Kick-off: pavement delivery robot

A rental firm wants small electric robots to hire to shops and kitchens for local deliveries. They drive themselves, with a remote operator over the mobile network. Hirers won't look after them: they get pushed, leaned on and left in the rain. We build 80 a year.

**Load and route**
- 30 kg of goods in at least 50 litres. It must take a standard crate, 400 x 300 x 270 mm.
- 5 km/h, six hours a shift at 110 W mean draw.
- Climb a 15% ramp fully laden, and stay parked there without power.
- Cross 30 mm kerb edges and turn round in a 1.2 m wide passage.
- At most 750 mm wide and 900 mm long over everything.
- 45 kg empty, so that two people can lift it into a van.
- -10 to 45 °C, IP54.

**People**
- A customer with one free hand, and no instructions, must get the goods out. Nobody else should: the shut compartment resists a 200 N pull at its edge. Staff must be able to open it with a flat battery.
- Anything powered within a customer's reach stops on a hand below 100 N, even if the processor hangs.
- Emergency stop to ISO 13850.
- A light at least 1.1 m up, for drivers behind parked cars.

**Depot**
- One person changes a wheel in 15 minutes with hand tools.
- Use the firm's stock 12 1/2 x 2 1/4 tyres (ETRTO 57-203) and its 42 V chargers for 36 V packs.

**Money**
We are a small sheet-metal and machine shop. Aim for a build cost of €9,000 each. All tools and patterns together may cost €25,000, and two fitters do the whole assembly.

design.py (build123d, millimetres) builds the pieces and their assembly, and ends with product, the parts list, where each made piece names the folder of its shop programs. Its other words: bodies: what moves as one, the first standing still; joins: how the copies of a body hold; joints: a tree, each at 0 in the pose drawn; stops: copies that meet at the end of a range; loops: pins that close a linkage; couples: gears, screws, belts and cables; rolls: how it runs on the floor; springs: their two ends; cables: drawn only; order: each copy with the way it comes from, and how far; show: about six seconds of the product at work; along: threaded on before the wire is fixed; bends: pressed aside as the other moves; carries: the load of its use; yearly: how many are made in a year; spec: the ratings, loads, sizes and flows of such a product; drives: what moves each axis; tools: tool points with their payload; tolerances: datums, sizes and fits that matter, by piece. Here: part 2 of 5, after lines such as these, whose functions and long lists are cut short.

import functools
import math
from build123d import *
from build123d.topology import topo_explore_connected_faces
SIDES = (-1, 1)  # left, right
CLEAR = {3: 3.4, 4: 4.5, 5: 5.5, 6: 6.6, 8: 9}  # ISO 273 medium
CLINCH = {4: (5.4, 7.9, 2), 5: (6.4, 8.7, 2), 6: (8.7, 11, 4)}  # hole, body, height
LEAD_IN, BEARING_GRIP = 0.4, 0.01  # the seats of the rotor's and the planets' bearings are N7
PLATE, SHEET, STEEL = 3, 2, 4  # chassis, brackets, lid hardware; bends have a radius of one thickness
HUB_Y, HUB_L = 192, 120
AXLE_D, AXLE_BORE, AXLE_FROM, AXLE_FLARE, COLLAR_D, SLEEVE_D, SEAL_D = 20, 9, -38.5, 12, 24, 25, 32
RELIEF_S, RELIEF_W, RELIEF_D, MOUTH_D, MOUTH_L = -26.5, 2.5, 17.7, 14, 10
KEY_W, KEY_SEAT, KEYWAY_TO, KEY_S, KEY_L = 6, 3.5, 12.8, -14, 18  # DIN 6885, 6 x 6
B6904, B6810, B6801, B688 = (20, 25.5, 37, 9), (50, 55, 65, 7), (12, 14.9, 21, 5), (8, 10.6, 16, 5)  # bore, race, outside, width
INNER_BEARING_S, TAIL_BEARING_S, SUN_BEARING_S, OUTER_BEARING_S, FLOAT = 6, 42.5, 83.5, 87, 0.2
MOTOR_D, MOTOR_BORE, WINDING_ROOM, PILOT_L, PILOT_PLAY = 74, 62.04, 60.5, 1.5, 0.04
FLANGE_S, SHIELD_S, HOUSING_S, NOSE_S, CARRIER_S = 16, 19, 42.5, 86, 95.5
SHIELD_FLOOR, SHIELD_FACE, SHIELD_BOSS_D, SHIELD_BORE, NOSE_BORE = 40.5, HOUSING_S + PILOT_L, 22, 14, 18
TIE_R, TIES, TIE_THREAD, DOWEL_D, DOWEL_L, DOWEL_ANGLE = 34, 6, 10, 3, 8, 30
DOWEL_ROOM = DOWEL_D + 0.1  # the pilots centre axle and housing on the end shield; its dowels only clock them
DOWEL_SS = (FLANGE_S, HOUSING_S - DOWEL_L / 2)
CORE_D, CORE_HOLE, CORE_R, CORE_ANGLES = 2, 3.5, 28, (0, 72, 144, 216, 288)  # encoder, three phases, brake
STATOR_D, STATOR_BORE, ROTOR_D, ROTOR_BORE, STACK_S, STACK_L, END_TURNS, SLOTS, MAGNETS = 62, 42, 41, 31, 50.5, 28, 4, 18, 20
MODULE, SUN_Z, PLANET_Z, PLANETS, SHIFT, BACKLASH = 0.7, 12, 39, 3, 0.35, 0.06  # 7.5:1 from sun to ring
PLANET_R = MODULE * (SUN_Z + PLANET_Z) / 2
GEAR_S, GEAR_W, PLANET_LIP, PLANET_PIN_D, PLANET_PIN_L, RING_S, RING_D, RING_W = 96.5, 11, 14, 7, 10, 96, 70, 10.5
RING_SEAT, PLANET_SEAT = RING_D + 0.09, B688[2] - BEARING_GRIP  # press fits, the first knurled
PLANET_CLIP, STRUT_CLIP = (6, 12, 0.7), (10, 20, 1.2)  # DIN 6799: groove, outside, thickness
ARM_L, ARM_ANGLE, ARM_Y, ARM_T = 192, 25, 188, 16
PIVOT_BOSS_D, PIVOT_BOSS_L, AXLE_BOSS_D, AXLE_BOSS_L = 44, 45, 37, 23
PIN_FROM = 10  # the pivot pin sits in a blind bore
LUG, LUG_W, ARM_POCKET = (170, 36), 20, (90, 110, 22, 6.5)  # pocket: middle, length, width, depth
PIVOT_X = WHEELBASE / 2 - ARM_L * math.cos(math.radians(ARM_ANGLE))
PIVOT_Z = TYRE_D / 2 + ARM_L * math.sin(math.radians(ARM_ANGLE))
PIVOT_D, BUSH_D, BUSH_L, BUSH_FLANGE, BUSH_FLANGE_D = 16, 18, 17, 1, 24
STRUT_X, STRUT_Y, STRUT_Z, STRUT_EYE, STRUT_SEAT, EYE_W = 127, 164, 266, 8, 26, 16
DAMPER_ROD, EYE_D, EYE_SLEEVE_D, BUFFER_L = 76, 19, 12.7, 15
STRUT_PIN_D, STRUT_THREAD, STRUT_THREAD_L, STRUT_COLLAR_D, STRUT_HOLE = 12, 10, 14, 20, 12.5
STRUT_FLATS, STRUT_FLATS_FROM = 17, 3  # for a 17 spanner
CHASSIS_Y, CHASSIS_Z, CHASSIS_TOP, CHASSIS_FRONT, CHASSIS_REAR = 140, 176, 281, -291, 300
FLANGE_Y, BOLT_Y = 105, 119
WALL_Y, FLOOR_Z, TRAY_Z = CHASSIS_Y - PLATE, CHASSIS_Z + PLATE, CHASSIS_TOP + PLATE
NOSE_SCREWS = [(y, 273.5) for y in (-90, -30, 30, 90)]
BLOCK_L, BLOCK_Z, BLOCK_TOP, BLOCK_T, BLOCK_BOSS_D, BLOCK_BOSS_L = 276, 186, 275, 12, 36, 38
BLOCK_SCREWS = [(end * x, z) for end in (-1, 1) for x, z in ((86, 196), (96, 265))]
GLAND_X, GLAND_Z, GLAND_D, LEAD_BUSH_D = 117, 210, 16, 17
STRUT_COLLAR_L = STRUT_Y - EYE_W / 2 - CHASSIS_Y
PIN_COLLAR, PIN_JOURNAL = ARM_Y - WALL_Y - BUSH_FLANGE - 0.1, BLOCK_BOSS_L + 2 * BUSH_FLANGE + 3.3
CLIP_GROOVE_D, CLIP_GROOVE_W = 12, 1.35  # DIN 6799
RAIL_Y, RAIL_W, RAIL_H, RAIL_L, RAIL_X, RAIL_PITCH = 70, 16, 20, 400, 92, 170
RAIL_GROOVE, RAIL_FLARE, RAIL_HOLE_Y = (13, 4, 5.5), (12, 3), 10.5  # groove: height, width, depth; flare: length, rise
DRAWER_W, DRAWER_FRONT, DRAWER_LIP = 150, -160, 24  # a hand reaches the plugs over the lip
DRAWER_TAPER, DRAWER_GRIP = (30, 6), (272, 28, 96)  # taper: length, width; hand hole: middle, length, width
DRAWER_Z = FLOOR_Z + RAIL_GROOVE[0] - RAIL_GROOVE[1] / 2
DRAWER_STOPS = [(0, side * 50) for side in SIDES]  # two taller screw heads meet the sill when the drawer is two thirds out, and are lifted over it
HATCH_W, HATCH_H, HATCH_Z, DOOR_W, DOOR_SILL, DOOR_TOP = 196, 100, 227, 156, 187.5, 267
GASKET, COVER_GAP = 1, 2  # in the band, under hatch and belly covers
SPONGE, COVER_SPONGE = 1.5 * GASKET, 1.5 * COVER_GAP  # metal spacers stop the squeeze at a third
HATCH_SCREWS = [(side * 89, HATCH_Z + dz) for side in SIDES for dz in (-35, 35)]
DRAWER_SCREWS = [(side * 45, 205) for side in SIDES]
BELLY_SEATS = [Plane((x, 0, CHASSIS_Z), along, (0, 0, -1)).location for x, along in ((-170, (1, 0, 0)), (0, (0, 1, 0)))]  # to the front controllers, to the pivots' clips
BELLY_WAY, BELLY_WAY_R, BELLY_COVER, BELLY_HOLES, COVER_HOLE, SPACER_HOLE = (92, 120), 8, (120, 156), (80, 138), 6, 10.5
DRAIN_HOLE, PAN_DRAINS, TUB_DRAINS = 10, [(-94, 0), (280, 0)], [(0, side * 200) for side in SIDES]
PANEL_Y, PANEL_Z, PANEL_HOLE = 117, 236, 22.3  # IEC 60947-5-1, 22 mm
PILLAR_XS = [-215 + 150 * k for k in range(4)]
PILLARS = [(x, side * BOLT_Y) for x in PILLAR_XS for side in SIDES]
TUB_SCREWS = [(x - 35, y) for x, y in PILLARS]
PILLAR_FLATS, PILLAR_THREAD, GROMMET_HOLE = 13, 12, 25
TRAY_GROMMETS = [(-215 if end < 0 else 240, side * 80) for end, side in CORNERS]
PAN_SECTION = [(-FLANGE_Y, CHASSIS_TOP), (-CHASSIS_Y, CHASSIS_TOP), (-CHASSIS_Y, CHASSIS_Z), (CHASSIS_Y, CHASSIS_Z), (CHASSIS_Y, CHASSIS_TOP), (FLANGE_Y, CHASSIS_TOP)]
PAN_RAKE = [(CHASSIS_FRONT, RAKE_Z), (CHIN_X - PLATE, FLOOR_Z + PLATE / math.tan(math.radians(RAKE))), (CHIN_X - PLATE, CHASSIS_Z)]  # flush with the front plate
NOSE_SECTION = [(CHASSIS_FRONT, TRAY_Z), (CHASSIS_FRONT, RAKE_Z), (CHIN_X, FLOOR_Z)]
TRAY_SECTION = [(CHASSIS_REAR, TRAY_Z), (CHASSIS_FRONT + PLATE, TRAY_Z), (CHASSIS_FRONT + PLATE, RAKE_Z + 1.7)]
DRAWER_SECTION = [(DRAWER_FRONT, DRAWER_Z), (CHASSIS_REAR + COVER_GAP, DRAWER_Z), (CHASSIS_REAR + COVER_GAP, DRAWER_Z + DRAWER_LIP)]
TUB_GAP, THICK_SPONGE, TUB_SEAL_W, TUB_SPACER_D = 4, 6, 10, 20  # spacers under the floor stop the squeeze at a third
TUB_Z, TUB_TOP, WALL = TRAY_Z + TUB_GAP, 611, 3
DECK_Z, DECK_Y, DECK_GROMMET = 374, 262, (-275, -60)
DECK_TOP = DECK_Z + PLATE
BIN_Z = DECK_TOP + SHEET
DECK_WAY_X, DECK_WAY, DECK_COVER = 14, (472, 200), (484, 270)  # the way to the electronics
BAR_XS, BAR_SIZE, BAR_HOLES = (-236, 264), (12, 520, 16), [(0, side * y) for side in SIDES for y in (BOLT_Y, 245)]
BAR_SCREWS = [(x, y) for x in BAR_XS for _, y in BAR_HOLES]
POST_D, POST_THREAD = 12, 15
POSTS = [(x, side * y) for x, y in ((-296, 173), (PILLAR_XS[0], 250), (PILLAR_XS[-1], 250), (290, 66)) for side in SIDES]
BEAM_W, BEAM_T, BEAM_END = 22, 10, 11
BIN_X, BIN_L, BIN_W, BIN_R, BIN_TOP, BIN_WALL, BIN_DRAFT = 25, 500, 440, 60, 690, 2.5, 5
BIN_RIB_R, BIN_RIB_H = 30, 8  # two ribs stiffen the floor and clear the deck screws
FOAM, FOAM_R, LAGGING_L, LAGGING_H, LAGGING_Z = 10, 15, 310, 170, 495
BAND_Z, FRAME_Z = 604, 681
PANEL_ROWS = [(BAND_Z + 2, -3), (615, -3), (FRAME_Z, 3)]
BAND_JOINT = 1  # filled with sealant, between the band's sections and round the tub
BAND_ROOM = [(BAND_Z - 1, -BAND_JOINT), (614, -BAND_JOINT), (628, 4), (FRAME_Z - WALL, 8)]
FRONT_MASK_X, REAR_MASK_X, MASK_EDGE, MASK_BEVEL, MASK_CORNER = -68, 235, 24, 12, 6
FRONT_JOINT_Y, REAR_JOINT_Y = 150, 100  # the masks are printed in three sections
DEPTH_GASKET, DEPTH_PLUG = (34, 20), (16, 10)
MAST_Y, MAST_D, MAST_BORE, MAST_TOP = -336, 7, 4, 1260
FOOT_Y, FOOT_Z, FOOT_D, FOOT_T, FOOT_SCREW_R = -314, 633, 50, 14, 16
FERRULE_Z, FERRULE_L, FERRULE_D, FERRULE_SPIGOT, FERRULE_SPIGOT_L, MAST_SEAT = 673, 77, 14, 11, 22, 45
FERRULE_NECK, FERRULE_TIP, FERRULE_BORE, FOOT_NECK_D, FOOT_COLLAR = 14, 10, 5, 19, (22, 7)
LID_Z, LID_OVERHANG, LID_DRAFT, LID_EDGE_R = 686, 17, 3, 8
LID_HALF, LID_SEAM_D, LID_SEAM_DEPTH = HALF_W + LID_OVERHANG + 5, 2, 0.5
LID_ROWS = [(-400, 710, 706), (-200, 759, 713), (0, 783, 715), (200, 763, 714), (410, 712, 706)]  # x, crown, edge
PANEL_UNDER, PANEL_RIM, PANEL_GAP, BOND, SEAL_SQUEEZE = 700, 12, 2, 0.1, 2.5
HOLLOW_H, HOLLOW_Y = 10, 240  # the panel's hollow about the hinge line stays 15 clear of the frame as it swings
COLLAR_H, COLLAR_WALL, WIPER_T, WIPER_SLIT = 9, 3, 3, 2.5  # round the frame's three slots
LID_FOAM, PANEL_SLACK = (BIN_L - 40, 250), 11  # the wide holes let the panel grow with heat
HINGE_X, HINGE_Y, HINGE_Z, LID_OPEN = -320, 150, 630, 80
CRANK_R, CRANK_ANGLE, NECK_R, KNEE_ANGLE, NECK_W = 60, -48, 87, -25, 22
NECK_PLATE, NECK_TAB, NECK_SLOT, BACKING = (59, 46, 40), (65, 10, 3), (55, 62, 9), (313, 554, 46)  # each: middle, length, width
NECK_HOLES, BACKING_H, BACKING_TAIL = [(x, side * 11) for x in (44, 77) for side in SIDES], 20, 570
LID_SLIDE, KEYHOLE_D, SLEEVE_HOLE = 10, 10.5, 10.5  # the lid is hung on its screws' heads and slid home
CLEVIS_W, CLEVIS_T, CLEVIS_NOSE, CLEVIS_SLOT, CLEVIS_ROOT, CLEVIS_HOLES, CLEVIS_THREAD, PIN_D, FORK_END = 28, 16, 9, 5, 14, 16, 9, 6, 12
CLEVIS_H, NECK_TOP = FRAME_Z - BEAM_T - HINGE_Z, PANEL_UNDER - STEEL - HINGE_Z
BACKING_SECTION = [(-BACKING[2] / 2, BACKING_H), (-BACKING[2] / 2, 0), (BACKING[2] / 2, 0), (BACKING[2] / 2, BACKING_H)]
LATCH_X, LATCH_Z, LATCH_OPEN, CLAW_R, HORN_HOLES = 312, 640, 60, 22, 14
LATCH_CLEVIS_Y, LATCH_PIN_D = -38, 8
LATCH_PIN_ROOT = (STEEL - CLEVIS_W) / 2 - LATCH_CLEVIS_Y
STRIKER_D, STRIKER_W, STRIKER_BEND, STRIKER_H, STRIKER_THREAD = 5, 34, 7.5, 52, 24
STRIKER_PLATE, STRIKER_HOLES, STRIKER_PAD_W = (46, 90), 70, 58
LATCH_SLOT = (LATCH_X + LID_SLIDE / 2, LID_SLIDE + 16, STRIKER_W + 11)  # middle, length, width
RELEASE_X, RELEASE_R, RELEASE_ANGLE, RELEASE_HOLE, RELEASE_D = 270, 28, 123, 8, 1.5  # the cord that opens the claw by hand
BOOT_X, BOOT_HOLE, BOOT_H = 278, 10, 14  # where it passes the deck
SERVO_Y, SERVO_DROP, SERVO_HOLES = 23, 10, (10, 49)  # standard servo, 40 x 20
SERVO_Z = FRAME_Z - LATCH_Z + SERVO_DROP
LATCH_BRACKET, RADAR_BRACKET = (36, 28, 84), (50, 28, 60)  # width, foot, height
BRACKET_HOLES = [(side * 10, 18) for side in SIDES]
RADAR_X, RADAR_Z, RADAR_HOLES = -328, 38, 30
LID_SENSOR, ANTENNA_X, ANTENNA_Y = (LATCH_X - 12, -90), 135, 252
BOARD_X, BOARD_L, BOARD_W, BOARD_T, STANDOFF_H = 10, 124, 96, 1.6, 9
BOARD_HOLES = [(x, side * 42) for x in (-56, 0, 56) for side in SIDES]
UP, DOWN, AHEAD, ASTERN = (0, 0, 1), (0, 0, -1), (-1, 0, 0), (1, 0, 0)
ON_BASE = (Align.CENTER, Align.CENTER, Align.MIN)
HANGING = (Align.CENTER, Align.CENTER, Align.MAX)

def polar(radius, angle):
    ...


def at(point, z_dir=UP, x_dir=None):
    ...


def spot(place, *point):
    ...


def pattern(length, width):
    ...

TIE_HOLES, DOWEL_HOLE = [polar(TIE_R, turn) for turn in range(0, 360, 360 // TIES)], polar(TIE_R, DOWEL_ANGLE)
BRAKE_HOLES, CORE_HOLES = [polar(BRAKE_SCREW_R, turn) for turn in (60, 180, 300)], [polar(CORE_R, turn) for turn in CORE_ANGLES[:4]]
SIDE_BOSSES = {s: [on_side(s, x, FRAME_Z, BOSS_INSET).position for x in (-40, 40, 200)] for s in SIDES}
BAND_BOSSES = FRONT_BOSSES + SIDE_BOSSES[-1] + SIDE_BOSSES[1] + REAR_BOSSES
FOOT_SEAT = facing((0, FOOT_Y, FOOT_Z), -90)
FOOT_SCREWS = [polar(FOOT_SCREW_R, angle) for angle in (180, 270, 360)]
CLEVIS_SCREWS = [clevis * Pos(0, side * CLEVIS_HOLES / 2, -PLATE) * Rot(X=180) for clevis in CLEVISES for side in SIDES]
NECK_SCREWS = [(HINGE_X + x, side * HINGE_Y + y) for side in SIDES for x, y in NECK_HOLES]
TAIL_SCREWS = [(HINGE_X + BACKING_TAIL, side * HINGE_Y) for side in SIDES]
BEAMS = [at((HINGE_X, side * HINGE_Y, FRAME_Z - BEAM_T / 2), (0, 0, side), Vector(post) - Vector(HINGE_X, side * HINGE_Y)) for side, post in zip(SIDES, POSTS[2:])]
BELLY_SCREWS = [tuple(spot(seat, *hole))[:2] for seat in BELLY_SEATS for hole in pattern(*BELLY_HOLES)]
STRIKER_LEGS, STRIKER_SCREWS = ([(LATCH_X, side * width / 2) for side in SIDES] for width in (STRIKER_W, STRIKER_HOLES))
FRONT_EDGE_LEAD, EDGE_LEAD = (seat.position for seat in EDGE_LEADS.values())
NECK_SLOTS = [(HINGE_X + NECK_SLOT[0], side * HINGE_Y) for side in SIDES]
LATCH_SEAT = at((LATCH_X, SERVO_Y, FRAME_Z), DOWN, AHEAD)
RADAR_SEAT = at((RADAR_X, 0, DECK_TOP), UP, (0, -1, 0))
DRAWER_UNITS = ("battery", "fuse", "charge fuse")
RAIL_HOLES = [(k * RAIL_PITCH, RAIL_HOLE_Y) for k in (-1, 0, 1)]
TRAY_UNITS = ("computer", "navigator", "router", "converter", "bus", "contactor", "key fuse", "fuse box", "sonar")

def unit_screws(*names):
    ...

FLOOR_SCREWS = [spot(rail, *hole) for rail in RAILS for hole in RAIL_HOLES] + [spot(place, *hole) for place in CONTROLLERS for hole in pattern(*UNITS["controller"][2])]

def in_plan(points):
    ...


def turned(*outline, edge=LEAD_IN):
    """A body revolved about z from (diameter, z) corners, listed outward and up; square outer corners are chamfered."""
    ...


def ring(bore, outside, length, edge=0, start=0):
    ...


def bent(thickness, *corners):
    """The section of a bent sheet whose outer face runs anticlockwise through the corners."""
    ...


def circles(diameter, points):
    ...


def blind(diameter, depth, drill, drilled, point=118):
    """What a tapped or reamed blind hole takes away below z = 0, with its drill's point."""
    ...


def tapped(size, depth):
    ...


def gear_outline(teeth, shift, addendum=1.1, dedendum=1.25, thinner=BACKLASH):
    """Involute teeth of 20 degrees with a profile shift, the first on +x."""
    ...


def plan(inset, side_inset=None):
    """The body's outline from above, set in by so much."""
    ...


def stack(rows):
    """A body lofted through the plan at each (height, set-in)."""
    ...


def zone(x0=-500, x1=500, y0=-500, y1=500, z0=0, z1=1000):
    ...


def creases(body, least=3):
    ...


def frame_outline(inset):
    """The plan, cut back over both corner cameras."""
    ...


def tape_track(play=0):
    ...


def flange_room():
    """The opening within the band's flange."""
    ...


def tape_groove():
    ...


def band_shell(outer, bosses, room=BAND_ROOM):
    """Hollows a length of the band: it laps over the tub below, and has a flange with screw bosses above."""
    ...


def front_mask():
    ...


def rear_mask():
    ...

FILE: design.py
def make_mask_section(end, side):
    """The middle (side 0) or a corner of the front or the rear mask."""
    joint = FRONT_JOINT_Y if end < 0 else REAR_JOINT_Y
    with BuildPart() as section:
        add(front_mask() if end < 0 else rear_mask())
        add(zone(y0=side * joint, y1=side * 500) if side else zone(y0=-joint, y1=joint), mode=Mode.INTERSECT)
    return section.part


def make_side_panel(side):
    with BuildPart() as panel:
        add(band_shell(stack(PANEL_ROWS) & zone(FRONT_MASK_X + BAND_JOINT, REAR_MASK_X - BAND_JOINT, 0, side * 500), SIDE_BOSSES[side]))
        if side < 0:
            with BuildPart():  # the mast foot's pad
                with Locations(FOOT_SEAT):
                    Cylinder(FOOT_D / 2, 13, align=HANGING)
                add(stack([BAND_ROOM[0], (TUB_TOP + 1, BAND_ROOM[0][1])]), mode=Mode.SUBTRACT)
            with Locations(FOOT_SEAT):
                Cylinder(3, 40, mode=Mode.SUBTRACT)
                with Locations(*FOOT_SCREWS):
                    Cylinder(2.5, 8.5, align=HANGING, mode=Mode.SUBTRACT)
    return panel.part


def make_camera_gasket():
    with BuildPart() as gasket:
        with BuildSketch():
            SlotOverall(*DEPTH_GASKET)
            SlotOverall(*DEPTH_PLUG, mode=Mode.SUBTRACT)
        extrude(amount=SPONGE)
    return gasket.part


def make_band_sealant():
    """Fills the band's lap over the tub, whose rim it holds, and runs up the four joints of the side panels."""
    with BuildPart() as joints:
        add(stack([(z, inset + 0.3) for z, inset in PANEL_ROWS]))
        add(stack([(z, inset + 0.5) for z, inset in BAND_ROOM]), mode=Mode.SUBTRACT)
        add([flange_room(), tape_groove()], mode=Mode.SUBTRACT)
        add(Part() + [zone(x, x + BAND_JOINT) for x in (FRONT_MASK_X, REAR_MASK_X - BAND_JOINT)], mode=Mode.INTERSECT)
    with BuildPart() as sealant:
        with BuildSketch(Plane.XY.offset(BAND_Z)):
            add(plan(-BAND_JOINT))
            add(plan(BOND), mode=Mode.SUBTRACT)
        extrude(amount=TUB_TOP + 1 - BAND_Z, dir=UP)
        add(joints.part)
    return sealant.part


def make_frame_gasket():
    """Stuck under the frame and squeezed into the band's groove, so that the band can grow with heat."""
    with BuildPart() as tape:
        extrude(tape_track(), amount=SPONGE, dir=DOWN)
    return tape.part


# ---------------------------------------------------------------- mast


def make_mast_foot():
    stand_off = FOOT_Y - MAST_Y
    socket = at((0, FERRULE_Z - FOOT_Z, stand_off), (0, 1, 0))
    with BuildPart() as foot:
        Cylinder(FOOT_D / 2, FOOT_T, align=ON_BASE)
        fillet(foot.edges().group_by(Axis.Z)[-1], 4)
        with Locations(socket):
            Cylinder(FOOT_NECK_D / 2, FERRULE_Z - FOOT_Z, align=HANGING)
            add(ring(0, *FOOT_COLLAR, 1, -FOOT_COLLAR[1]))
        with Locations((0, 0, stand_off)):
            Sphere(FOOT_NECK_D / 2, rotation=(90, 0, 0))
        with Locations(socket):
            Cylinder(FERRULE_SPIGOT / 2 + 0.1, FERRULE_SPIGOT_L + 1, align=HANGING, mode=Mode.SUBTRACT)
        with BuildSketch(Plane.ZY):
            add(bent(5, (-1, -2.5), (stand_off + 2.5, -2.5), (stand_off + 2.5, 25)))
        extrude(amount=2.5, both=True, mode=Mode.SUBTRACT)  # the beacon's lead
        with Locations(*FOOT_SCREWS):
            Hole(CLEAR[4] / 2)
    return foot.part


def make_ferrule():
    seat, bore = FERRULE_L - MAST_SEAT, MAST_D + BOND
    with BuildPart() as ferrule:
        add(turned((FERRULE_BORE, -FERRULE_SPIGOT_L), (FERRULE_SPIGOT, -FERRULE_SPIGOT_L), (FERRULE_SPIGOT, 0), (FERRULE_D, 0),
                   (FERRULE_D, FERRULE_L - FERRULE_NECK), (FERRULE_TIP, FERRULE_L - FERRULE_NECK + 3), (FERRULE_TIP, FERRULE_L),
                   (bore, FERRULE_L), (bore, seat), (FERRULE_BORE, seat), edge=0))
        chamfer(ferrule.edges().group_by(Axis.Z)[0].sort_by(SortBy.LENGTH)[-1], LEAD_IN)
    return ferrule.part


# ---------------------------------------------------------------- lid, bin and frame


def skirt(wall, z0, z1):
    return stack([(z, wall - LID_OVERHANG + (z - LID_Z) * math.tan(math.radians(LID_DRAFT))) for z in (z0, z1)])


def lid_body(wall=0, past=0):
    """Two vaults that meet in a faint ridge across the crown."""
    with BuildPart() as body:
        for rows in (LID_ROWS[:3], LID_ROWS[2:]):
            for x, crown, edge in rows:
                with BuildSketch(Plane.YZ.offset(x)):
                    with BuildLine():
                        top = ThreePointArc((-LID_HALF, edge - wall), (0, crown - wall), (LID_HALF, edge - wall))
                        Polyline(top @ 1, (LID_HALF, BAND_Z), (-LID_HALF, BAND_Z), top @ 0)
                    make_face()
            loft()
        add(skirt(wall, LID_Z - past, 800), mode=Mode.INTERSECT)
        fillet(creases(body.part, 20).filter_by_position(Axis.Z, PANEL_UNDER, 800), LID_EDGE_R - wall)
    return body.part


def lid_seam():
    """The height of the centre, and the radius, of the arc that the fine seam along the ridge follows."""
    _, crown, edge = LID_ROWS[2]
    radius = (LID_HALF**2 + (crown - edge) ** 2) / (2 * (crown - edge))
    return crown - radius, radius + LID_SEAM_D / 2 - LID_SEAM_DEPTH


def make_lid_skin():
    centre, radius = lid_seam()
    with BuildPart() as skin:
        add(lid_body())
        add(lid_body(WALL, 15), mode=Mode.SUBTRACT)
        with Locations(at((0, 0, centre), ASTERN, DOWN)):
            Torus(radius, LID_SEAM_D / 2, mode=Mode.SUBTRACT)
    return skin.part


def lid_panel_body(wall=0, past=0):
    """A shallow tray with a hollow that is round about the hinge line, so that the gap to the frame's front edge doesn't close as the lid swings."""
    radius = PANEL_UNDER + WALL - wall - HINGE_Z
    with BuildPart() as body:
        add(skirt(WALL + PANEL_GAP + wall, PANEL_UNDER - PANEL_RIM - past, PANEL_UNDER + WALL - wall))
        fillet(body.edges().group_by(Axis.Z)[-1], 2 * WALL + 0.5 - wall)
        with BuildPart():
            with BuildSketch(Plane((HINGE_X, 0, HINGE_Z))):
                with BuildLine():
                    crown = ThreePointArc((radius - 1, -HOLLOW_Y), (radius + HOLLOW_H, 0), (radius - 1, HOLLOW_Y))
                    Polyline(crown @ 1, (0, HOLLOW_Y), (0, -HOLLOW_Y), crown @ 0)
                make_face()
            revolve(axis=Axis((HINGE_X, 0, HINGE_Z), (0, -1, 0)), revolution_arc=180)
            split(bisect_by=Plane.XY.offset(HINGE_Z + radius - 0.5))
        fillet(creases(body.part).group_by(Axis.Z)[-1], WALL + 1 + wall)
    return body.part


def make_lid_panel():
    with BuildPart() as panel:
        add(lid_panel_body())
        add(lid_panel_body(WALL, 15), mode=Mode.SUBTRACT)
        with Locations(*NECK_SCREWS, *STRIKER_SCREWS):
            Hole(SLEEVE_HOLE / 2, 800)
        with Locations(*TAIL_SCREWS, *STRIKER_LEGS):
            Hole(PANEL_SLACK / 2, 800)
    return panel.part


def make_lid_adhesive():
    """A thick elastic bond, which takes up the scatter of the two formed shells while a jig holds them."""
    with BuildPart() as bead:
        add(skirt(WALL, PANEL_UNDER - PANEL_RIM, PANEL_UNDER - 4))
        add(skirt(WALL + PANEL_GAP, LID_Z, PANEL_UNDER), mode=Mode.SUBTRACT)
    return bead.part


def make_hinge_backing():
    """A channel inside the lid that carries the hinge's moment along it."""
    middle, length, _ = BACKING
    with BuildPart() as channel:
        with BuildSketch(Plane.YZ.offset(middle)):
            add(bent(SHEET, *BACKING_SECTION))
        extrude(amount=length / 2, both=True)
        with Locations(*NECK_HOLES, (BACKING_TAIL, 0)):
            Hole(CLINCH[5][0] / 2)
    return channel.part


def make_striker_backing():
    with BuildPart() as plate:
        with BuildSketch():
            RectangleRounded(50, STRIKER_PLATE[1], 8)
            add(circles(PANEL_SLACK, pattern(0, STRIKER_W)), mode=Mode.SUBTRACT)
            add(circles(CLINCH[5][0], pattern(0, STRIKER_HOLES)), mode=Mode.SUBTRACT)
        extrude(amount=SHEET)
    return plate.part


def make_striker_plate():
    """Comes off the open lid with its striker, whose height the nuts then set."""
    with BuildPart() as plate:
        with BuildSketch():
            RectangleRounded(*STRIKER_PLATE, 4)
            add(circles(CLEAR[5], pattern(0, STRIKER_W) + pattern(0, STRIKER_HOLES)), mode=Mode.SUBTRACT)
        extrude(amount=PLATE)
    return plate.part


def make_foam(length, width):
    with BuildPart() as slab:
        with BuildSketch():
            RectangleRounded(length, width, FOAM_R)
        extrude(amount=FOAM)
    return slab.part


def neck_eyes():
    return [Pos(eye.X, eye.Y, STEEL) for eye in (Vector(), polar(CRANK_R, CRANK_ANGLE))]


def make_gooseneck(drilled=True):
    """A concealed hinge arm: an eye, a crank for the ram, an arc through the frame, a tab for its plate."""
    crank, knee = polar(CRANK_R, CRANK_ANGLE), polar(NECK_R, KNEE_ANGLE)
    with BuildPart() as neck:
        with BuildSketch():
            Circle(NECK_R + NECK_W / 2)
            Polygon((0, 0), knee * 2, (2 * NECK_R, NECK_TOP), (0, NECK_TOP), align=None, mode=Mode.INTERSECT)
            Circle(NECK_R - NECK_W / 2, mode=Mode.SUBTRACT)
            SlotCenterPoint(crank / 2, crank, NECK_W)
            SlotCenterPoint((crank + knee) / 2, knee, NECK_W)
            with Locations((NECK_TAB[0], NECK_TOP)):
                Rectangle(*NECK_TAB[1:], align=(Align.CENTER, Align.MIN))
        extrude(amount=STEEL)
        if drilled:
            with Locations(*neck_eyes()):
                Hole(PIN_D / 2)
    return neck.part


def make_hinge_plate():
    """Keyholes and open slots take the lid's screws, which are tightened from below with the lid open."""
    with BuildPart() as plate:
        with BuildSketch():
            with Locations((NECK_PLATE[0], 0)):
                RectangleRounded(*NECK_PLATE[1:], 4)
            with Locations((NECK_TAB[0], 0)):
                Rectangle(NECK_TAB[1] + 0.4, STEEL + 0.4, mode=Mode.SUBTRACT)
            with Locations(*[(x + LID_SLIDE / 2, y) for x, y in NECK_HOLES]):
                SlotCenterToCenter(LID_SLIDE, CLEAR[5], mode=Mode.SUBTRACT)
            add(circles(KEYHOLE_D, [(x + LID_SLIDE, y) for x, y in NECK_HOLES[:2]]), mode=Mode.SUBTRACT)
        extrude(amount=STEEL)
    return plate.part


def beam_holes():
    """Those of the clevis' screws and those of the posts' screws, each with its diameter."""
    points = [(CLEAR[4], screw.position) for screw in CLEVIS_SCREWS[2:4]] + [(CLEAR[6], Vector(post)) for post in POSTS[1:4:2]]
    return [(size, tuple(spot(BEAMS[1].inverse(), *point))[:2]) for size, point in points]


def make_hinge_beam():
    """Lies under the frame on two posts, and carries a hinge's load into them. Its front end is mitred to clear the mask."""
    end, half = round(beam_holes()[-1][1][0]) + BEAM_END, BEAM_W / 2
    with BuildPart() as beam:
        with BuildSketch():
            Polygon((-BEAM_END - half, -half), (end, -half), (end, half), (half - BEAM_END, half), align=None)
        extrude(amount=BEAM_T / 2, both=True)
        for size, hole in beam_holes():
            with Locations(hole):
                Hole(size / 2)
    return beam.part


def clevis_outline(slotted=True):
    with BuildSketch() as outline:
        Rectangle(CLEVIS_W, CLEVIS_H + CLEVIS_NOSE, align=(Align.CENTER, Align.MIN))
        chamfer(outline.vertices().group_by(Axis.Y)[-1], 1)
        if slotted:
            with Locations((0, CLEVIS_ROOT + CLEVIS_H / 2)):
                SlotOverall(CLEVIS_H, CLEVIS_SLOT, rotation=90, mode=Mode.SUBTRACT)
    return outline.sketch


def make_clevis():
    with BuildPart() as clevis:
        extrude(Plane.YZ * clevis_outline(), amount=CLEVIS_T / 2, both=True)
        with Locations(at((0, 0, CLEVIS_H), (0, 1, 0))):
            Hole(PIN_D / 2)
        with Locations(*[at(hole, DOWN) for hole in pattern(0, CLEVIS_HOLES)]):
            add(tapped(4, CLEVIS_THREAD), mode=Mode.SUBTRACT)
    return clevis.part


def make_claw(drilled=True):
    """A hook whose ramp draws the striker down into a throat that is round about its pin, so that a pull can't turn it. A cord in its back opens it by hand."""
    throat, reach = STRIKER_D + 0.6, CLAW_R + 13
    with BuildPart() as claw:
        with BuildSketch() as outline:
            Circle(reach)
            Polygon((0, 0), polar(60, 56), polar(60, 135), align=None, mode=Mode.INTERSECT)
            Circle(13)
            fillet([v for v in outline.vertices() if v.Y > 1 and v.X < 10], 2)
            SlotArc(Edge.make_circle(CLAW_R, start_angle=40, end_angle=98), throat, mode=Mode.SUBTRACT)
            Polygon(polar(CLAW_R + throat / 2 - 0.5, 85), polar(CLAW_R, 50), polar(reach + 1, 50), align=None, mode=Mode.SUBTRACT)
            add(circles(CLEAR[3], [*pattern(HORN_HOLES, 0), polar(RELEASE_R, RELEASE_ANGLE)]), mode=Mode.SUBTRACT)
        extrude(amount=STEEL)
        if drilled:
            Hole(PIN_D / 2)
    return claw.part


def make_latch_pin():
    """Stands out of a clevis and takes a pull on the lid off the servo's shaft."""
    journal, shank, collar, end = PIN_D - 0.08, PIN_D + 0.03, STEEL + 0.8, LATCH_PIN_ROOT + CLEVIS_W
    with BuildPart() as pin:
        add(turned((0, 0.8), (journal, 0.8), (journal, collar), (LATCH_PIN_D, collar), (LATCH_PIN_D, LATCH_PIN_ROOT), (shank, LATCH_PIN_ROOT), (shank, end), (0, end)))
    return pin.part


def make_striker():
    half = STRIKER_W / 2
    with BuildPart() as striker:
        with BuildLine(Plane.YZ):
            FilletPolyline((-half, STRIKER_H), (-half, 0), (half, 0), (half, STRIKER_H), radius=STRIKER_BEND)
        with BuildSketch(Plane((0, -half, STRIKER_H))):
            Circle(STRIKER_D / 2)
        sweep()
    return striker.part


def bin_body(wall=0, past=0):
    grown = past * math.tan(math.radians(BIN_DRAFT)) - wall
    with BuildPart() as body:
        with BuildSketch(Plane.XY.offset(past)):
            RectangleRounded(BIN_L + 2 * grown, BIN_W + 2 * grown, BIN_R + grown)
        extrude(amount=BIN_Z - BIN_TOP + wall - past, taper=BIN_DRAFT)
        fillet(body.edges().group_by(Axis.Z)[0], 25 - wall)
        with Locations(*[(0, side * BOLT_Y, BIN_Z - BIN_TOP + BIN_RIB_H - BIN_RIB_R) for side in SIDES]):
            Cylinder(BIN_RIB_R + wall, BIN_L, rotation=(0, 90, 0), mode=Mode.SUBTRACT)
        fillet(creases(body.part).filter_by_position(Axis.Z, -1000, -100), 10 - wall)
    return body.part


def make_bin():
    with BuildPart() as liner:
        add(bin_body())
        add(bin_body(BIN_WALL, 15), mode=Mode.SUBTRACT)
    return liner.part


def bin_mouth(grown):
    with BuildSketch() as mouth:
        RectangleRounded(BIN_L + 2 * grown, BIN_W + 2 * grown, BIN_R + grown)
    return mouth.sketch


def make_top_frame():
    with BuildPart() as frame:
        with BuildSketch():
            add(frame_outline(3))
            with Locations((BIN_X, 0)):
                add(bin_mouth(1), mode=Mode.SUBTRACT)
            with Locations(*NECK_SLOTS):
                RectangleRounded(*NECK_SLOT[1:], 2, mode=Mode.SUBTRACT)
            with Locations((LATCH_SLOT[0], 0)):
                RectangleRounded(*LATCH_SLOT[1:], 2, mode=Mode.SUBTRACT)
            screws = BAND_BOSSES + [screw.position for screw in CLEVIS_SCREWS[:4] + CLEVIS_SCREWS[8:]] + [spot(LATCH_SEAT, *hole) for hole in BRACKET_HOLES]
            add(circles(5, in_plan(screws + [FRONT_EDGE_LEAD, EDGE_LEAD])), mode=Mode.SUBTRACT)
            add(circles(CLEAR[6], POSTS), mode=Mode.SUBTRACT)
            add(circles(10, [LID_SENSOR, *[(ANTENNA_X, side * ANTENNA_Y) for side in SIDES]]), mode=Mode.SUBTRACT)
        extrude(amount=PLATE)
    return frame.part


def make_slot_collar(length, width, height):
    """Bedded on the frame round a slot, so that water on the frame doesn't run in."""
    with BuildPart() as collar:
        with BuildSketch():
            RectangleRounded(length + 2 * COLLAR_WALL, width + 2 * COLLAR_WALL, 2 + COLLAR_WALL)
            RectangleRounded(length, width, 2, mode=Mode.SUBTRACT)
        extrude(amount=height)
    return collar.part


def make_hinge_wiper():
    """Closed-cell sponge that roofs a hinge's collar; the arm slides in its slit, which it squeezes wider."""
    _, length, width = NECK_SLOT
    with BuildPart() as wiper:
        with BuildSketch():
            RectangleRounded(length + 2 * COLLAR_WALL, width + 2 * COLLAR_WALL, 2 + COLLAR_WALL)
            SlotOverall(length, WIPER_SLIT, mode=Mode.SUBTRACT)
        extrude(amount=WIPER_T)
    return wiper.part


def make_latch_gasket():
    """Stuck under the striker plate, it shuts the latch's collar."""
    with BuildPart() as gasket:
        with BuildSketch():
            RectangleRounded(STRIKER_PLATE[0], STRIKER_PAD_W, 4)
            add(circles(10, pattern(0, STRIKER_W)), mode=Mode.SUBTRACT)
        extrude(amount=THICK_SPONGE)
    return gasket.part


def make_deck():
    with BuildPart() as deck:
        with BuildSketch():
            add(plan(14))
            Rectangle(1000, 2 * DECK_Y, mode=Mode.INTERSECT)
            for x0, x1 in zip(PILLAR_XS, PILLAR_XS[1:]):
                with Locations(*[((x0 + x1) / 2, side * 195) for side in SIDES]):
                    RectangleRounded(x1 - x0 - 40, 90, 15, mode=Mode.SUBTRACT)
            with Locations((DECK_WAY_X, 0)):
                RectangleRounded(*DECK_WAY, 15, mode=Mode.SUBTRACT)
            screws = [screw.position for screw in CLEVIS_SCREWS[4:8]] + [spot(RADAR_SEAT, *hole) for hole in BRACKET_HOLES]
            add(circles(5, in_plan(screws)), mode=Mode.SUBTRACT)
            add(circles(CLEAR[6], PILLARS + POSTS + BAR_SCREWS), mode=Mode.SUBTRACT)
            add(circles(GROMMET_HOLE, [DECK_GROMMET]), mode=Mode.SUBTRACT)
            add(circles(BOOT_HOLE, [(BOOT_X, 0)]), mode=Mode.SUBTRACT)
        extrude(amount=PLATE)
    return deck.part


def make_deck_bar():
    """Carries the posts' load in to the pillars."""
    with BuildPart() as bar:
        Box(*BAR_SIZE, align=ON_BASE)
        with Locations(*BAR_HOLES):
            Hole(2.5)
    return bar.part


def make_deck_cover():
    """Lies under the bin, located by the deck screws' heads, and lifts out by two finger holes."""
    with BuildPart() as cover:
        with BuildSketch():
            with Locations((DECK_WAY_X, 0)):
                RectangleRounded(*DECK_COVER, 8)
                add(circles(30, pattern(DECK_WAY[0] - 60, 0)), mode=Mode.SUBTRACT)
            add(circles(13, PILLARS), mode=Mode.SUBTRACT)
        extrude(amount=SHEET)
    return cover.part


def make_post(under=0):
    """From the deck to the frame, or to a beam under it."""
    length = FRAME_Z - under - DECK_TOP
    with BuildPart() as post:
        Cylinder(POST_D / 2, length, align=ON_BASE)
        with Locations(Rot(X=180), Pos(Z=length)):
            add(tapped(6, POST_THREAD), mode=Mode.SUBTRACT)
    return post.part


def bracket_section(foot, height):
    return [(0, height), (0, 0), (foot, 0)]


def angle_bracket(width, foot, height):
    with BuildPart() as bracket:
        with BuildSketch(Plane.YZ):
            add(bent(SHEET, *bracket_section(foot, height)))
        extrude(amount=width / 2, both=True)
        with Locations(*BRACKET_HOLES):
            Hole(CLINCH[4][0] / 2)
    return bracket.part


def servo_holes():
    return [at((x, 0, SERVO_Z + z), (0, -1, 0)) for x, z in pattern(*SERVO_HOLES)]


def make_latch_bracket(drilled=True):
    with BuildPart() as bracket:
        add(angle_bracket(*LATCH_BRACKET))
        with BuildSketch(Plane.XZ):
            with Locations((0, SERVO_Z)):
                RectangleRounded(21, 41, 1)
        extrude(amount=-SHEET, mode=Mode.SUBTRACT)
        if drilled:
            with Locations(*servo_holes()):
                Hole(CLEAR[3] / 2, SHEET)
    return bracket.part


def make_radar_bracket():
    with BuildPart() as bracket:
        add(angle_bracket(*RADAR_BRACKET))
        with BuildSketch(Plane.XZ):
            with Locations((0, RADAR_Z)):
                add(circles(CLEAR[4], pattern(RADAR_HOLES, 0)))
        extrude(amount=-SHEET, mode=Mode.SUBTRACT)
    return bracket.part


# ---------------------------------------------------------------- chassis


def make_chassis_pan(drilled=True):
    with BuildPart() as pan:
        with BuildSketch(Plane.YZ.offset(CHASSIS_FRONT)):
            add(bent(PLATE, *PAN_SECTION))
        extrude(amount=CHASSIS_REAR - CHASSIS_FRONT)
        with BuildSketch(Plane.XZ):
            Polygon((CHASSIS_FRONT, CHASSIS_Z), *PAN_RAKE[::-1], align=None)
            add(circles(BUSH_FLANGE_D + 4, [(end * PIVOT_X, PIVOT_Z) for end in (-1, 1)]))
            if drilled:
                add(circles(STRUT_HOLE, [(end * STRUT_X, STRUT_Z) for end in (-1, 1)]))
            add(circles(LEAD_BUSH_D, [(end * GLAND_X, GLAND_Z) for end in (-1, 1)]))
            add(circles(CLEAR[6], BLOCK_SCREWS))
        extrude(amount=CHASSIS_Y, both=True, mode=Mode.SUBTRACT)
        with BuildSketch(Plane.XY.offset(CHASSIS_Z)):
            add(circles(CLEAR[4], in_plan(FLOOR_SCREWS)))
            add(circles(CLINCH[5][0], BELLY_SCREWS))
            add(circles(DRAIN_HOLE, PAN_DRAINS))
        extrude(amount=PLATE, mode=Mode.SUBTRACT)
        with BuildSketch(*[Plane(seat) for seat in BELLY_SEATS]):
            RectangleRounded(*BELLY_WAY, BELLY_WAY_R)
        extrude(amount=-PLATE, mode=Mode.SUBTRACT)
        with BuildSketch(Plane.XY.offset(CHASSIS_TOP)):
            add(circles(CLINCH[6][0], PILLARS + TUB_SCREWS))
        extrude(amount=-PLATE, mode=Mode.SUBTRACT)
    return pan.part


def bulkhead_outline(top):
    """What fits between the pan's walls and flanges, with a gap for the weld."""
    with BuildSketch() as outline:
        with Locations((0, FLOOR_Z)):
            Rectangle(2 * WALL_Y - 0.2, CHASSIS_TOP - PLATE - 0.1 - FLOOR_Z, align=(Align.CENTER, Align.MIN))
            fillet(outline.vertices(), PLATE + 0.5)
            Rectangle(2 * FLANGE_Y - 1, top - FLOOR_Z, align=(Align.CENTER, Align.MIN))
    return outline.sketch


def make_front_plate(drilled=True):
    with BuildPart() as plate:
        with BuildSketch(Plane.XZ):
            add(bent(PLATE, *NOSE_SECTION))
        extrude(amount=WALL_Y - 0.1, both=True)
        fillet([e for e in plate.edges() if abs(e.length - PLATE) < 0.01 and e.center().Z < FLOOR_Z + PLATE], PLATE + 1)
        with BuildSketch(Plane.YZ.offset(CHASSIS_FRONT)):
            with Locations((0, TRAY_Z)):
                Rectangle(2 * CHASSIS_Y, 24)
            add(bulkhead_outline(TRAY_Z), mode=Mode.SUBTRACT)
            if drilled:
                add(circles(5, NOSE_SCREWS))
        extrude(amount=PLATE, mode=Mode.SUBTRACT)
    return plate.part


def door_outline():
    with BuildSketch() as outline:
        with Locations((0, (DOOR_SILL + DOOR_TOP) / 2)):
            RectangleRounded(DOOR_W, DOOR_TOP - DOOR_SILL, 3)
    return outline.sketch


def make_rear_plate():
    with BuildPart() as plate:
        with BuildSketch():
            add(bulkhead_outline(CHASSIS_TOP - 0.8))
            add(door_outline(), mode=Mode.SUBTRACT)
            add(circles(CLINCH[5][0], HATCH_SCREWS), mode=Mode.SUBTRACT)
            add(circles(PANEL_HOLE, [(side * PANEL_Y, PANEL_Z) for side in SIDES]), mode=Mode.SUBTRACT)
        extrude(amount=PLATE)
    return plate.part


def hatch_outline(holes):
    with BuildSketch() as outline:
        with Locations((0, HATCH_Z)):
            RectangleRounded(HATCH_W, HATCH_H, 8)
        add(circles(holes, HATCH_SCREWS), mode=Mode.SUBTRACT)
    return outline.sketch


def make_hatch():
    with BuildPart() as hatch:
        extrude(hatch_outline(COVER_HOLE), amount=PLATE)
        with Locations(*DRAWER_SCREWS):
            Hole(COVER_HOLE / 2)
    return hatch.part

def make_hatch_gasket():
    with BuildPart() as gasket:
        with BuildSketch():
            add(hatch_outline(SPACER_HOLE))
            add(door_outline(), mode=Mode.SUBTRACT)
        extrude(amount=COVER_SPONGE)
    return gasket.part


def belly_outline(holes):
    with BuildSketch() as outline:
        RectangleRounded(*BELLY_COVER, 8)
        add(circles(holes, pattern(*BELLY_HOLES)), mode=Mode.SUBTRACT)
    return outline.sketch


def make_belly_cover():
    with BuildPart() as cover:
        extrude(belly_outline(COVER_HOLE), amount=PLATE)
    return cover.part


def make_belly_gasket():
    with BuildPart() as gasket:
        with BuildSketch():
            add(belly_outline(SPACER_HOLE))
            RectangleRounded(*BELLY_WAY, BELLY_WAY_R, mode=Mode.SUBTRACT)
        extrude(amount=COVER_SPONGE)
    return gasket.part


def make_drawer():
    (length, width), (middle, *grip) = DRAWER_TAPER, DRAWER_GRIP
    with BuildPart() as drawer:
        with BuildSketch(Plane.XZ):
            add(bent(SHEET, *DRAWER_SECTION))
        extrude(amount=DRAWER_W / 2, both=True)
        with BuildSketch(Plane.XY.offset(DRAWER_Z)):
            Polygon((DRAWER_FRONT, DRAWER_W / 2 - width), (DRAWER_FRONT + length, DRAWER_W / 2), (DRAWER_FRONT, DRAWER_W / 2), align=None)
            mirror(about=Plane.XZ)
            with Locations((middle, 0)):
                RectangleRounded(*grip, 10)
            add(circles(CLEAR[4], in_plan(unit_screws(*DRAWER_UNITS)) + DRAWER_STOPS))
        extrude(amount=SHEET, dir=UP, mode=Mode.SUBTRACT)
        with Locations(*[at((CHASSIS_REAR + COVER_GAP, y, z), ASTERN) for y, z in DRAWER_SCREWS]):
            Hole(CLINCH[5][0] / 2, 5)
    return drawer.part


def make_rail():
    """Its groove is flared at both ends, down to the height of the sill, so that one piece serves both sides."""
    (height, width, depth), (length, rise) = RAIL_GROOVE, RAIL_FLARE
    with BuildPart() as rail:
        Box(RAIL_L, RAIL_W, RAIL_H, align=(Align.CENTER, Align.MIN, Align.MIN))
        with BuildSketch(Plane((0, 0, height), ASTERN, (0, 1, 0))):
            Polygon((0, 0), (RAIL_L / 2, 0), (RAIL_L / 2, width / 2 + rise), (RAIL_L / 2 - length, width / 2), (0, width / 2), align=None)
            mirror(about=Plane.XZ)
            mirror(about=Plane.YZ)
        extrude(amount=depth, dir=(0, 1, 0), mode=Mode.SUBTRACT)
        with Locations(*RAIL_HOLES):
            Hole(2)
    return rail.part


def make_tray(drilled=True):
    front = CHASSIS_FRONT + PLATE
    with BuildPart() as tray:
        with BuildSketch(Plane.XZ):
            add(bent(PLATE, *TRAY_SECTION))
        extrude(amount=FLANGE_Y - 2, both=True)
        with Locations((CHASSIS_REAR, 0, TRAY_Z)):
            Box(CHASSIS_REAR - front - 3 * PLATE, 2 * CHASSIS_Y, PLATE, align=(Align.MAX, Align.CENTER, Align.MAX))
        with BuildSketch(Plane.XY.offset(TRAY_Z)):
            add(circles(8, PILLARS + TUB_SCREWS))
            add(circles(GROMMET_HOLE, TRAY_GROMMETS))
            add(circles(RELEASE_HOLE, [(RELEASE_X, 0)]))
            add(circles(CLINCH[4][0], in_plan(unit_screws(*TRAY_UNITS))))
            with Locations((BOARD_X, 0)):
                add(circles(4.2, BOARD_HOLES))
        extrude(amount=-PLATE, mode=Mode.SUBTRACT)
        if drilled:
            with Locations(*[at((front, y, z), ASTERN) for y, z in NOSE_SCREWS]):
                Hole(CLINCH[4][0] / 2, 5)
    return tray.part


def make_seam_sealant():
    """A bead all round the tray, which stays on the pan for good."""
    front, low = CHASSIS_FRONT + PLATE, CHASSIS_TOP - 2.5
    with BuildPart() as bead:
        add(zone(front, front + 3 * PLATE, -CHASSIS_Y, CHASSIS_Y, CHASSIS_TOP - 0.7, TRAY_Z))
        add([zone(front, CHASSIS_REAR, side * (CHASSIS_Y - 4), side * CHASSIS_Y, low, CHASSIS_TOP) for side in SIDES])
        add(zone(CHASSIS_REAR, CHASSIS_REAR + 1.5, -CHASSIS_Y, CHASSIS_Y, low - 1.5, TRAY_Z - 1))
        add([make_chassis_pan(), make_tray()], mode=Mode.SUBTRACT)
    return bead.part


def make_board():
    # The bare laminate; the parts and sockets that it carries are not drawn
    with BuildPart() as board:
        with BuildSketch():
            RectangleRounded(BOARD_L, BOARD_W, 3)
            add(circles(3.2, BOARD_HOLES), mode=Mode.SUBTRACT)
        extrude(amount=BOARD_T)
    return board.part


# ---------------------------------------------------------------- suspension


def block_points(x, z):
    return [(end * x, z - PIVOT_Z) for end in (-1, 1)]


def block_outline():
    with BuildSketch() as outline:
        with Locations((0, (BLOCK_Z + BLOCK_TOP) / 2 - PIVOT_Z)):
            RectangleRounded(BLOCK_L, BLOCK_TOP - BLOCK_Z, 8)
    return outline.sketch


def block_window():
    with BuildSketch() as window:
        with Locations((0, (BLOCK_Z + BLOCK_TOP) / 2 - PIVOT_Z)):
            RectangleRounded(64, 56, 12)
    return window.sketch


def make_pivot_block():
    """Inside each chassis wall: carries both pivots, both struts' pins and the motor leads' glands."""
    with BuildPart() as block:
        extrude(block_outline() - block_window(), amount=BLOCK_T)
        with Locations(*block_points(PIVOT_X, PIVOT_Z)):
            Cylinder(BLOCK_BOSS_D / 2, BLOCK_BOSS_L, align=ON_BASE)
            Hole(BUSH_D / 2)
        with Locations(*block_points(STRUT_X, STRUT_Z)):
            Hole(STRUT_PIN_D / 2)
        chamfer([e for e in block.edges().filter_by(GeomType.CIRCLE) if round(2 * e.radius, 2) in (BUSH_D, STRUT_PIN_D)], LEAD_IN)
        with Locations(*[(x, z - PIVOT_Z) for x, z in BLOCK_SCREWS]):
            Hole(3)
        with Locations(*block_points(GLAND_X, GLAND_Z)):
            Hole(GLAND_D / 2)
    return block.part


def arm_outline(hand):
    with BuildSketch() as outline:
        Polygon((0, 1 - PIVOT_BOSS_D / 2), (ARM_L, 1 - AXLE_BOSS_D / 2), (ARM_L, AXLE_BOSS_D / 2 - 1), (0, PIVOT_BOSS_D / 2 - 1), align=None)
        SlotCenterPoint((LUG[0], hand * LUG[1] / 2), (LUG[0], hand * LUG[1]), LUG_W)
        Circle(PIVOT_BOSS_D / 2)
        with Locations((ARM_L, 0)):
            Circle(AXLE_BOSS_D / 2)
        fillet([v for v in outline.vertices() if abs(v.X - LUG[0]) < LUG_W / 2 + 0.1 and 0 < hand * v.Y < LUG[1] - 1], 5.5)
    return outline.sketch


def make_arm(hand):
    middle, length, width, depth = ARM_POCKET
    seat = PIVOT_BOSS_L - PIN_FROM
    with BuildPart() as arm:
        extrude(arm_outline(hand), amount=ARM_T, dir=UP)
        Cylinder(PIVOT_BOSS_D / 2, PIVOT_BOSS_L, align=ON_BASE)
        with Locations((0, 0, PIVOT_BOSS_L)):
            add(blind(PIVOT_D, seat + 1, PIVOT_D - 0.3, seat + 2, point=140), mode=Mode.SUBTRACT)
        with Locations((ARM_L, 0)):
            Cylinder(AXLE_BOSS_D / 2, AXLE_BOSS_L, align=ON_BASE)
            Hole(AXLE_D / 2)
        bores = [edge for edge in arm.edges().filter_by(GeomType.CIRCLE) if edge.is_closed and round(2 * edge.radius, 2) in (PIVOT_D, AXLE_D)]
        chamfer([edge for edge in bores if round(edge.center().Z) in (0, AXLE_BOSS_L, PIVOT_BOSS_L)], LEAD_IN)
        with Locations((ARM_L, 0)):
            Box(KEYWAY_TO, KEY_W, AXLE_BOSS_L, align=(Align.MAX, Align.CENTER, Align.MIN), mode=Mode.SUBTRACT)
        with Locations((LUG[0], hand * LUG[1])):
            Hole(STRUT_EYE / 2)
        with BuildSketch(Plane((middle, 0, ARM_T))):
            SlotOverall(length, width)
        extrude(amount=-depth, mode=Mode.SUBTRACT)
    return arm.part


def make_pivot_pin():
    """Knurled, and pressed into the arm up to its collar; the journal runs in two bushes, behind a washer and a DIN 6799 clip."""
    seat, journal = PIVOT_D + 0.05, PIVOT_D - 0.05
    collar, groove = PIN_COLLAR, PIN_COLLAR + PIN_JOURNAL
    with BuildPart() as pin:
        add(turned((0, PIN_FROM), (seat, PIN_FROM), (seat, PIVOT_BOSS_L), (BUSH_FLANGE_D, PIVOT_BOSS_L), (BUSH_FLANGE_D, collar),
                   (journal, collar), (journal, groove + 4), (0, groove + 4)))
        add(ring(CLIP_GROOVE_D, 20, CLIP_GROOVE_W, start=groove), mode=Mode.SUBTRACT)
    return pin.part


def make_strut_pin():
    """Its shank fits the pivot block, a nut draws its collar onto the chassis wall while a spanner holds the collar's flats, and the damper's eye turns on its journal behind a clip."""
    shank, root, groove = STRUT_PIN_D - 0.03, RELIEF_W - PLATE - BLOCK_T, STRUT_COLLAR_L + EYE_W
    tip = root - STRUT_THREAD_L
    with BuildPart() as pin:
        add(turned((0, tip), (STRUT_THREAD - 2, tip), (STRUT_THREAD, tip + 1), (STRUT_THREAD, root), (shank, root), (shank, 0), (STRUT_COLLAR_D, 0),
                   (STRUT_COLLAR_D, STRUT_COLLAR_L), (EYE_SLEEVE_D, STRUT_COLLAR_L), (EYE_SLEEVE_D, groove + 3.5), (0, groove + 3.5)))
        for floor, width, start in strut_pin_grooves():
            add(ring(floor, STRUT_COLLAR_D, width, start=start), mode=Mode.SUBTRACT)
        with Locations(*[(0, side * STRUT_FLATS, STRUT_FLATS_FROM) for side in SIDES]):
            Box(STRUT_COLLAR_D, STRUT_FLATS, STRUT_COLLAR_L, align=ON_BASE, mode=Mode.SUBTRACT)
    return pin.part


def strut_pin_grooves():
    """The thread's relief and the clip's groove: floor, width, start."""
    return [(STRUT_THREAD - 2.2, RELIEF_W, -PLATE - BLOCK_T), (STRUT_CLIP[0], STRUT_CLIP[2] + 0.05, STRUT_COLLAR_L + EYE_W)]


# ---------------------------------------------------------------- hub motor and wheel


def dowel_hole(diameter, depth):
    return blind(diameter, depth + 1.4, diameter - 0.2, depth + 1.5)


def dowel_places(*faces):
    """Each dowel hole's mouth and its depth; a face is its length along the hub and the way that it looks."""
    places = []
    for s, looks in faces:
        start = next(start for start in DOWEL_SS if start < s < start + DOWEL_L)
        places.append((at(DOWEL_HOLE + (0, 0, s), looks), s - start if looks == UP else start + DOWEL_L - s))
    return places


def make_axle():
    """A hollow stub axle: thread, keyseat, the seat of the inboard bearing, and the flange that carries the motor."""
    collar, mouth, end, pilot = INNER_BEARING_S + B6904[3], AXLE_FROM + MOUTH_L, SHIELD_S + PILOT_L, MOTOR_BORE - PILOT_PLAY
    with BuildPart() as axle:
        add(turned((MOUTH_D, AXLE_FROM), (AXLE_D - 2, AXLE_FROM), (AXLE_D, AXLE_FROM + 1), (AXLE_D, collar), (COLLAR_D, collar), (COLLAR_D, FLANGE_S),
                   (MOTOR_D, FLANGE_S), (MOTOR_D, SHIELD_S), (pilot, SHIELD_S), (pilot, end), (AXLE_FLARE, end), (AXLE_BORE, end - (AXLE_FLARE - AXLE_BORE) / 2),
                   (AXLE_BORE, mouth), (MOUTH_D, mouth)))
        add(ring(RELIEF_D, COLLAR_D, RELIEF_W, start=RELIEF_S), mode=Mode.SUBTRACT)
        with Locations((0, 0, KEY_S)):
            add(make_key(), mode=Mode.SUBTRACT)
        with Locations(*TIE_HOLES):
            Hole(CLEAR[3] / 2)
        with Locations(DOWEL_HOLE):
            Hole(DOWEL_ROOM / 2)
    return axle.part


def make_axle_sleeve():
    with BuildPart() as sleeve:
        add(ring(AXLE_D + 0.1, SLEEVE_D, INNER_BEARING_S + HUB_Y - ARM_Y, LEAD_IN))
    return sleeve.part


SHIELD_DOWELS, HOUSING_DOWELS = dowel_places((SHIELD_S, DOWN), (HOUSING_S, UP)), dowel_places((HOUSING_S, DOWN))


def make_end_shield():
    """A cup round the brake and the wiring. Its floor carries the rotor's tail bearing and the encoder, and has a hole for each core but the brake's."""
    pilot, seat, boss = MOTOR_BORE - PILOT_PLAY, B688[2] - BEARING_GRIP, TAIL_BEARING_S + B688[3]
    with BuildPart() as shield:
        add(turned((MOTOR_BORE, SHIELD_S), (MOTOR_D, SHIELD_S), (MOTOR_D, HOUSING_S), (pilot, HOUSING_S), (pilot, SHIELD_FACE), (SHIELD_BOSS_D, SHIELD_FACE), (SHIELD_BOSS_D, boss),
                   (seat, boss), (seat, TAIL_BEARING_S), (SHIELD_BORE, TAIL_BEARING_S), (SHIELD_BORE, SHIELD_FLOOR), (MOTOR_BORE, SHIELD_FLOOR)))
        with Locations(*TIE_HOLES, *BRAKE_HOLES):
            Hole(CLEAR[3] / 2)
        with Locations(*CORE_HOLES):
            Hole(CORE_HOLE / 2)
        for place, depth in SHIELD_DOWELS:
            add(place * dowel_hole(DOWEL_D, depth), mode=Mode.SUBTRACT)
    return shield.part


def make_motor_housing():
    """Holds and cools the stator. Its nose carries the outboard wheel bearing and the planets' pins, and shuts the gears' grease off from the motor."""
    seat, floor, shoulder, stop = B6801[2] - BEARING_GRIP, SUN_BEARING_S + B6801[3], OUTER_BEARING_S - FLOAT, STACK_S + STACK_L
    with BuildPart() as housing:
        add(turned((MOTOR_BORE, HOUSING_S), (MOTOR_D, HOUSING_S), (MOTOR_D, NOSE_S), (B6810[1] - 1, NOSE_S), (B6810[1] - 1, shoulder), (B6810[0], shoulder), (B6810[0], CARRIER_S),
                   (NOSE_BORE, CARRIER_S), (NOSE_BORE, floor), (seat, floor), (seat, SUN_BEARING_S), (WINDING_ROOM, SUN_BEARING_S),
                   (WINDING_ROOM, stop + 0.1), (WINDING_ROOM + 0.2, stop), (MOTOR_BORE, stop)))
        with PolarLocations(PLANET_R, PLANETS):
            Hole(PLANET_PIN_D / 2)
        with Locations(*[at(hole + (0, 0, HOUSING_S), DOWN) for hole in TIE_HOLES]):
            add(tapped(3, TIE_THREAD), mode=Mode.SUBTRACT)
        for place, depth in HOUSING_DOWELS:
            add(place * dowel_hole(DOWEL_ROOM, depth), mode=Mode.SUBTRACT)
    return housing.part


def make_planet_pin():
    shank, face, end = PLANET_PIN_D + 0.04, CARRIER_S - GEAR_S, GEAR_W + 2.5
    with BuildPart() as pin:
        add(turned((0, face - PLANET_PIN_L), (shank, face - PLANET_PIN_L), (shank, face), (10, face), (10, 0), (B688[0], 0), (B688[0], end), (0, end)))
        add(ring(PLANET_CLIP[0], 10, PLANET_CLIP[2] + 0.05, start=GEAR_W), mode=Mode.SUBTRACT)
    return pin.part


def planet_blank():
    """A bearing goes in from each side, up to the lip between them."""
    tip, mouth, lip = MODULE * (PLANET_Z + 2 - 2 * SHIFT), PLANET_SEAT + 2 * LEAD_IN, B688[3]
    return turned((mouth, 0), (tip, 0), (tip, GEAR_W), (mouth, GEAR_W), (PLANET_SEAT, GEAR_W - LEAD_IN), (PLANET_SEAT, GEAR_W - lip), (PLANET_LIP, GEAR_W - lip),
                  (PLANET_LIP, lip), (PLANET_SEAT, lip), (PLANET_SEAT, LEAD_IN), edge=0)


def make_planet():
    with BuildPart() as planet:
        add(planet_blank())
        extrude(gear_outline(PLANET_Z, -SHIFT), amount=GEAR_W, dir=UP, mode=Mode.INTERSECT)
    return planet.part
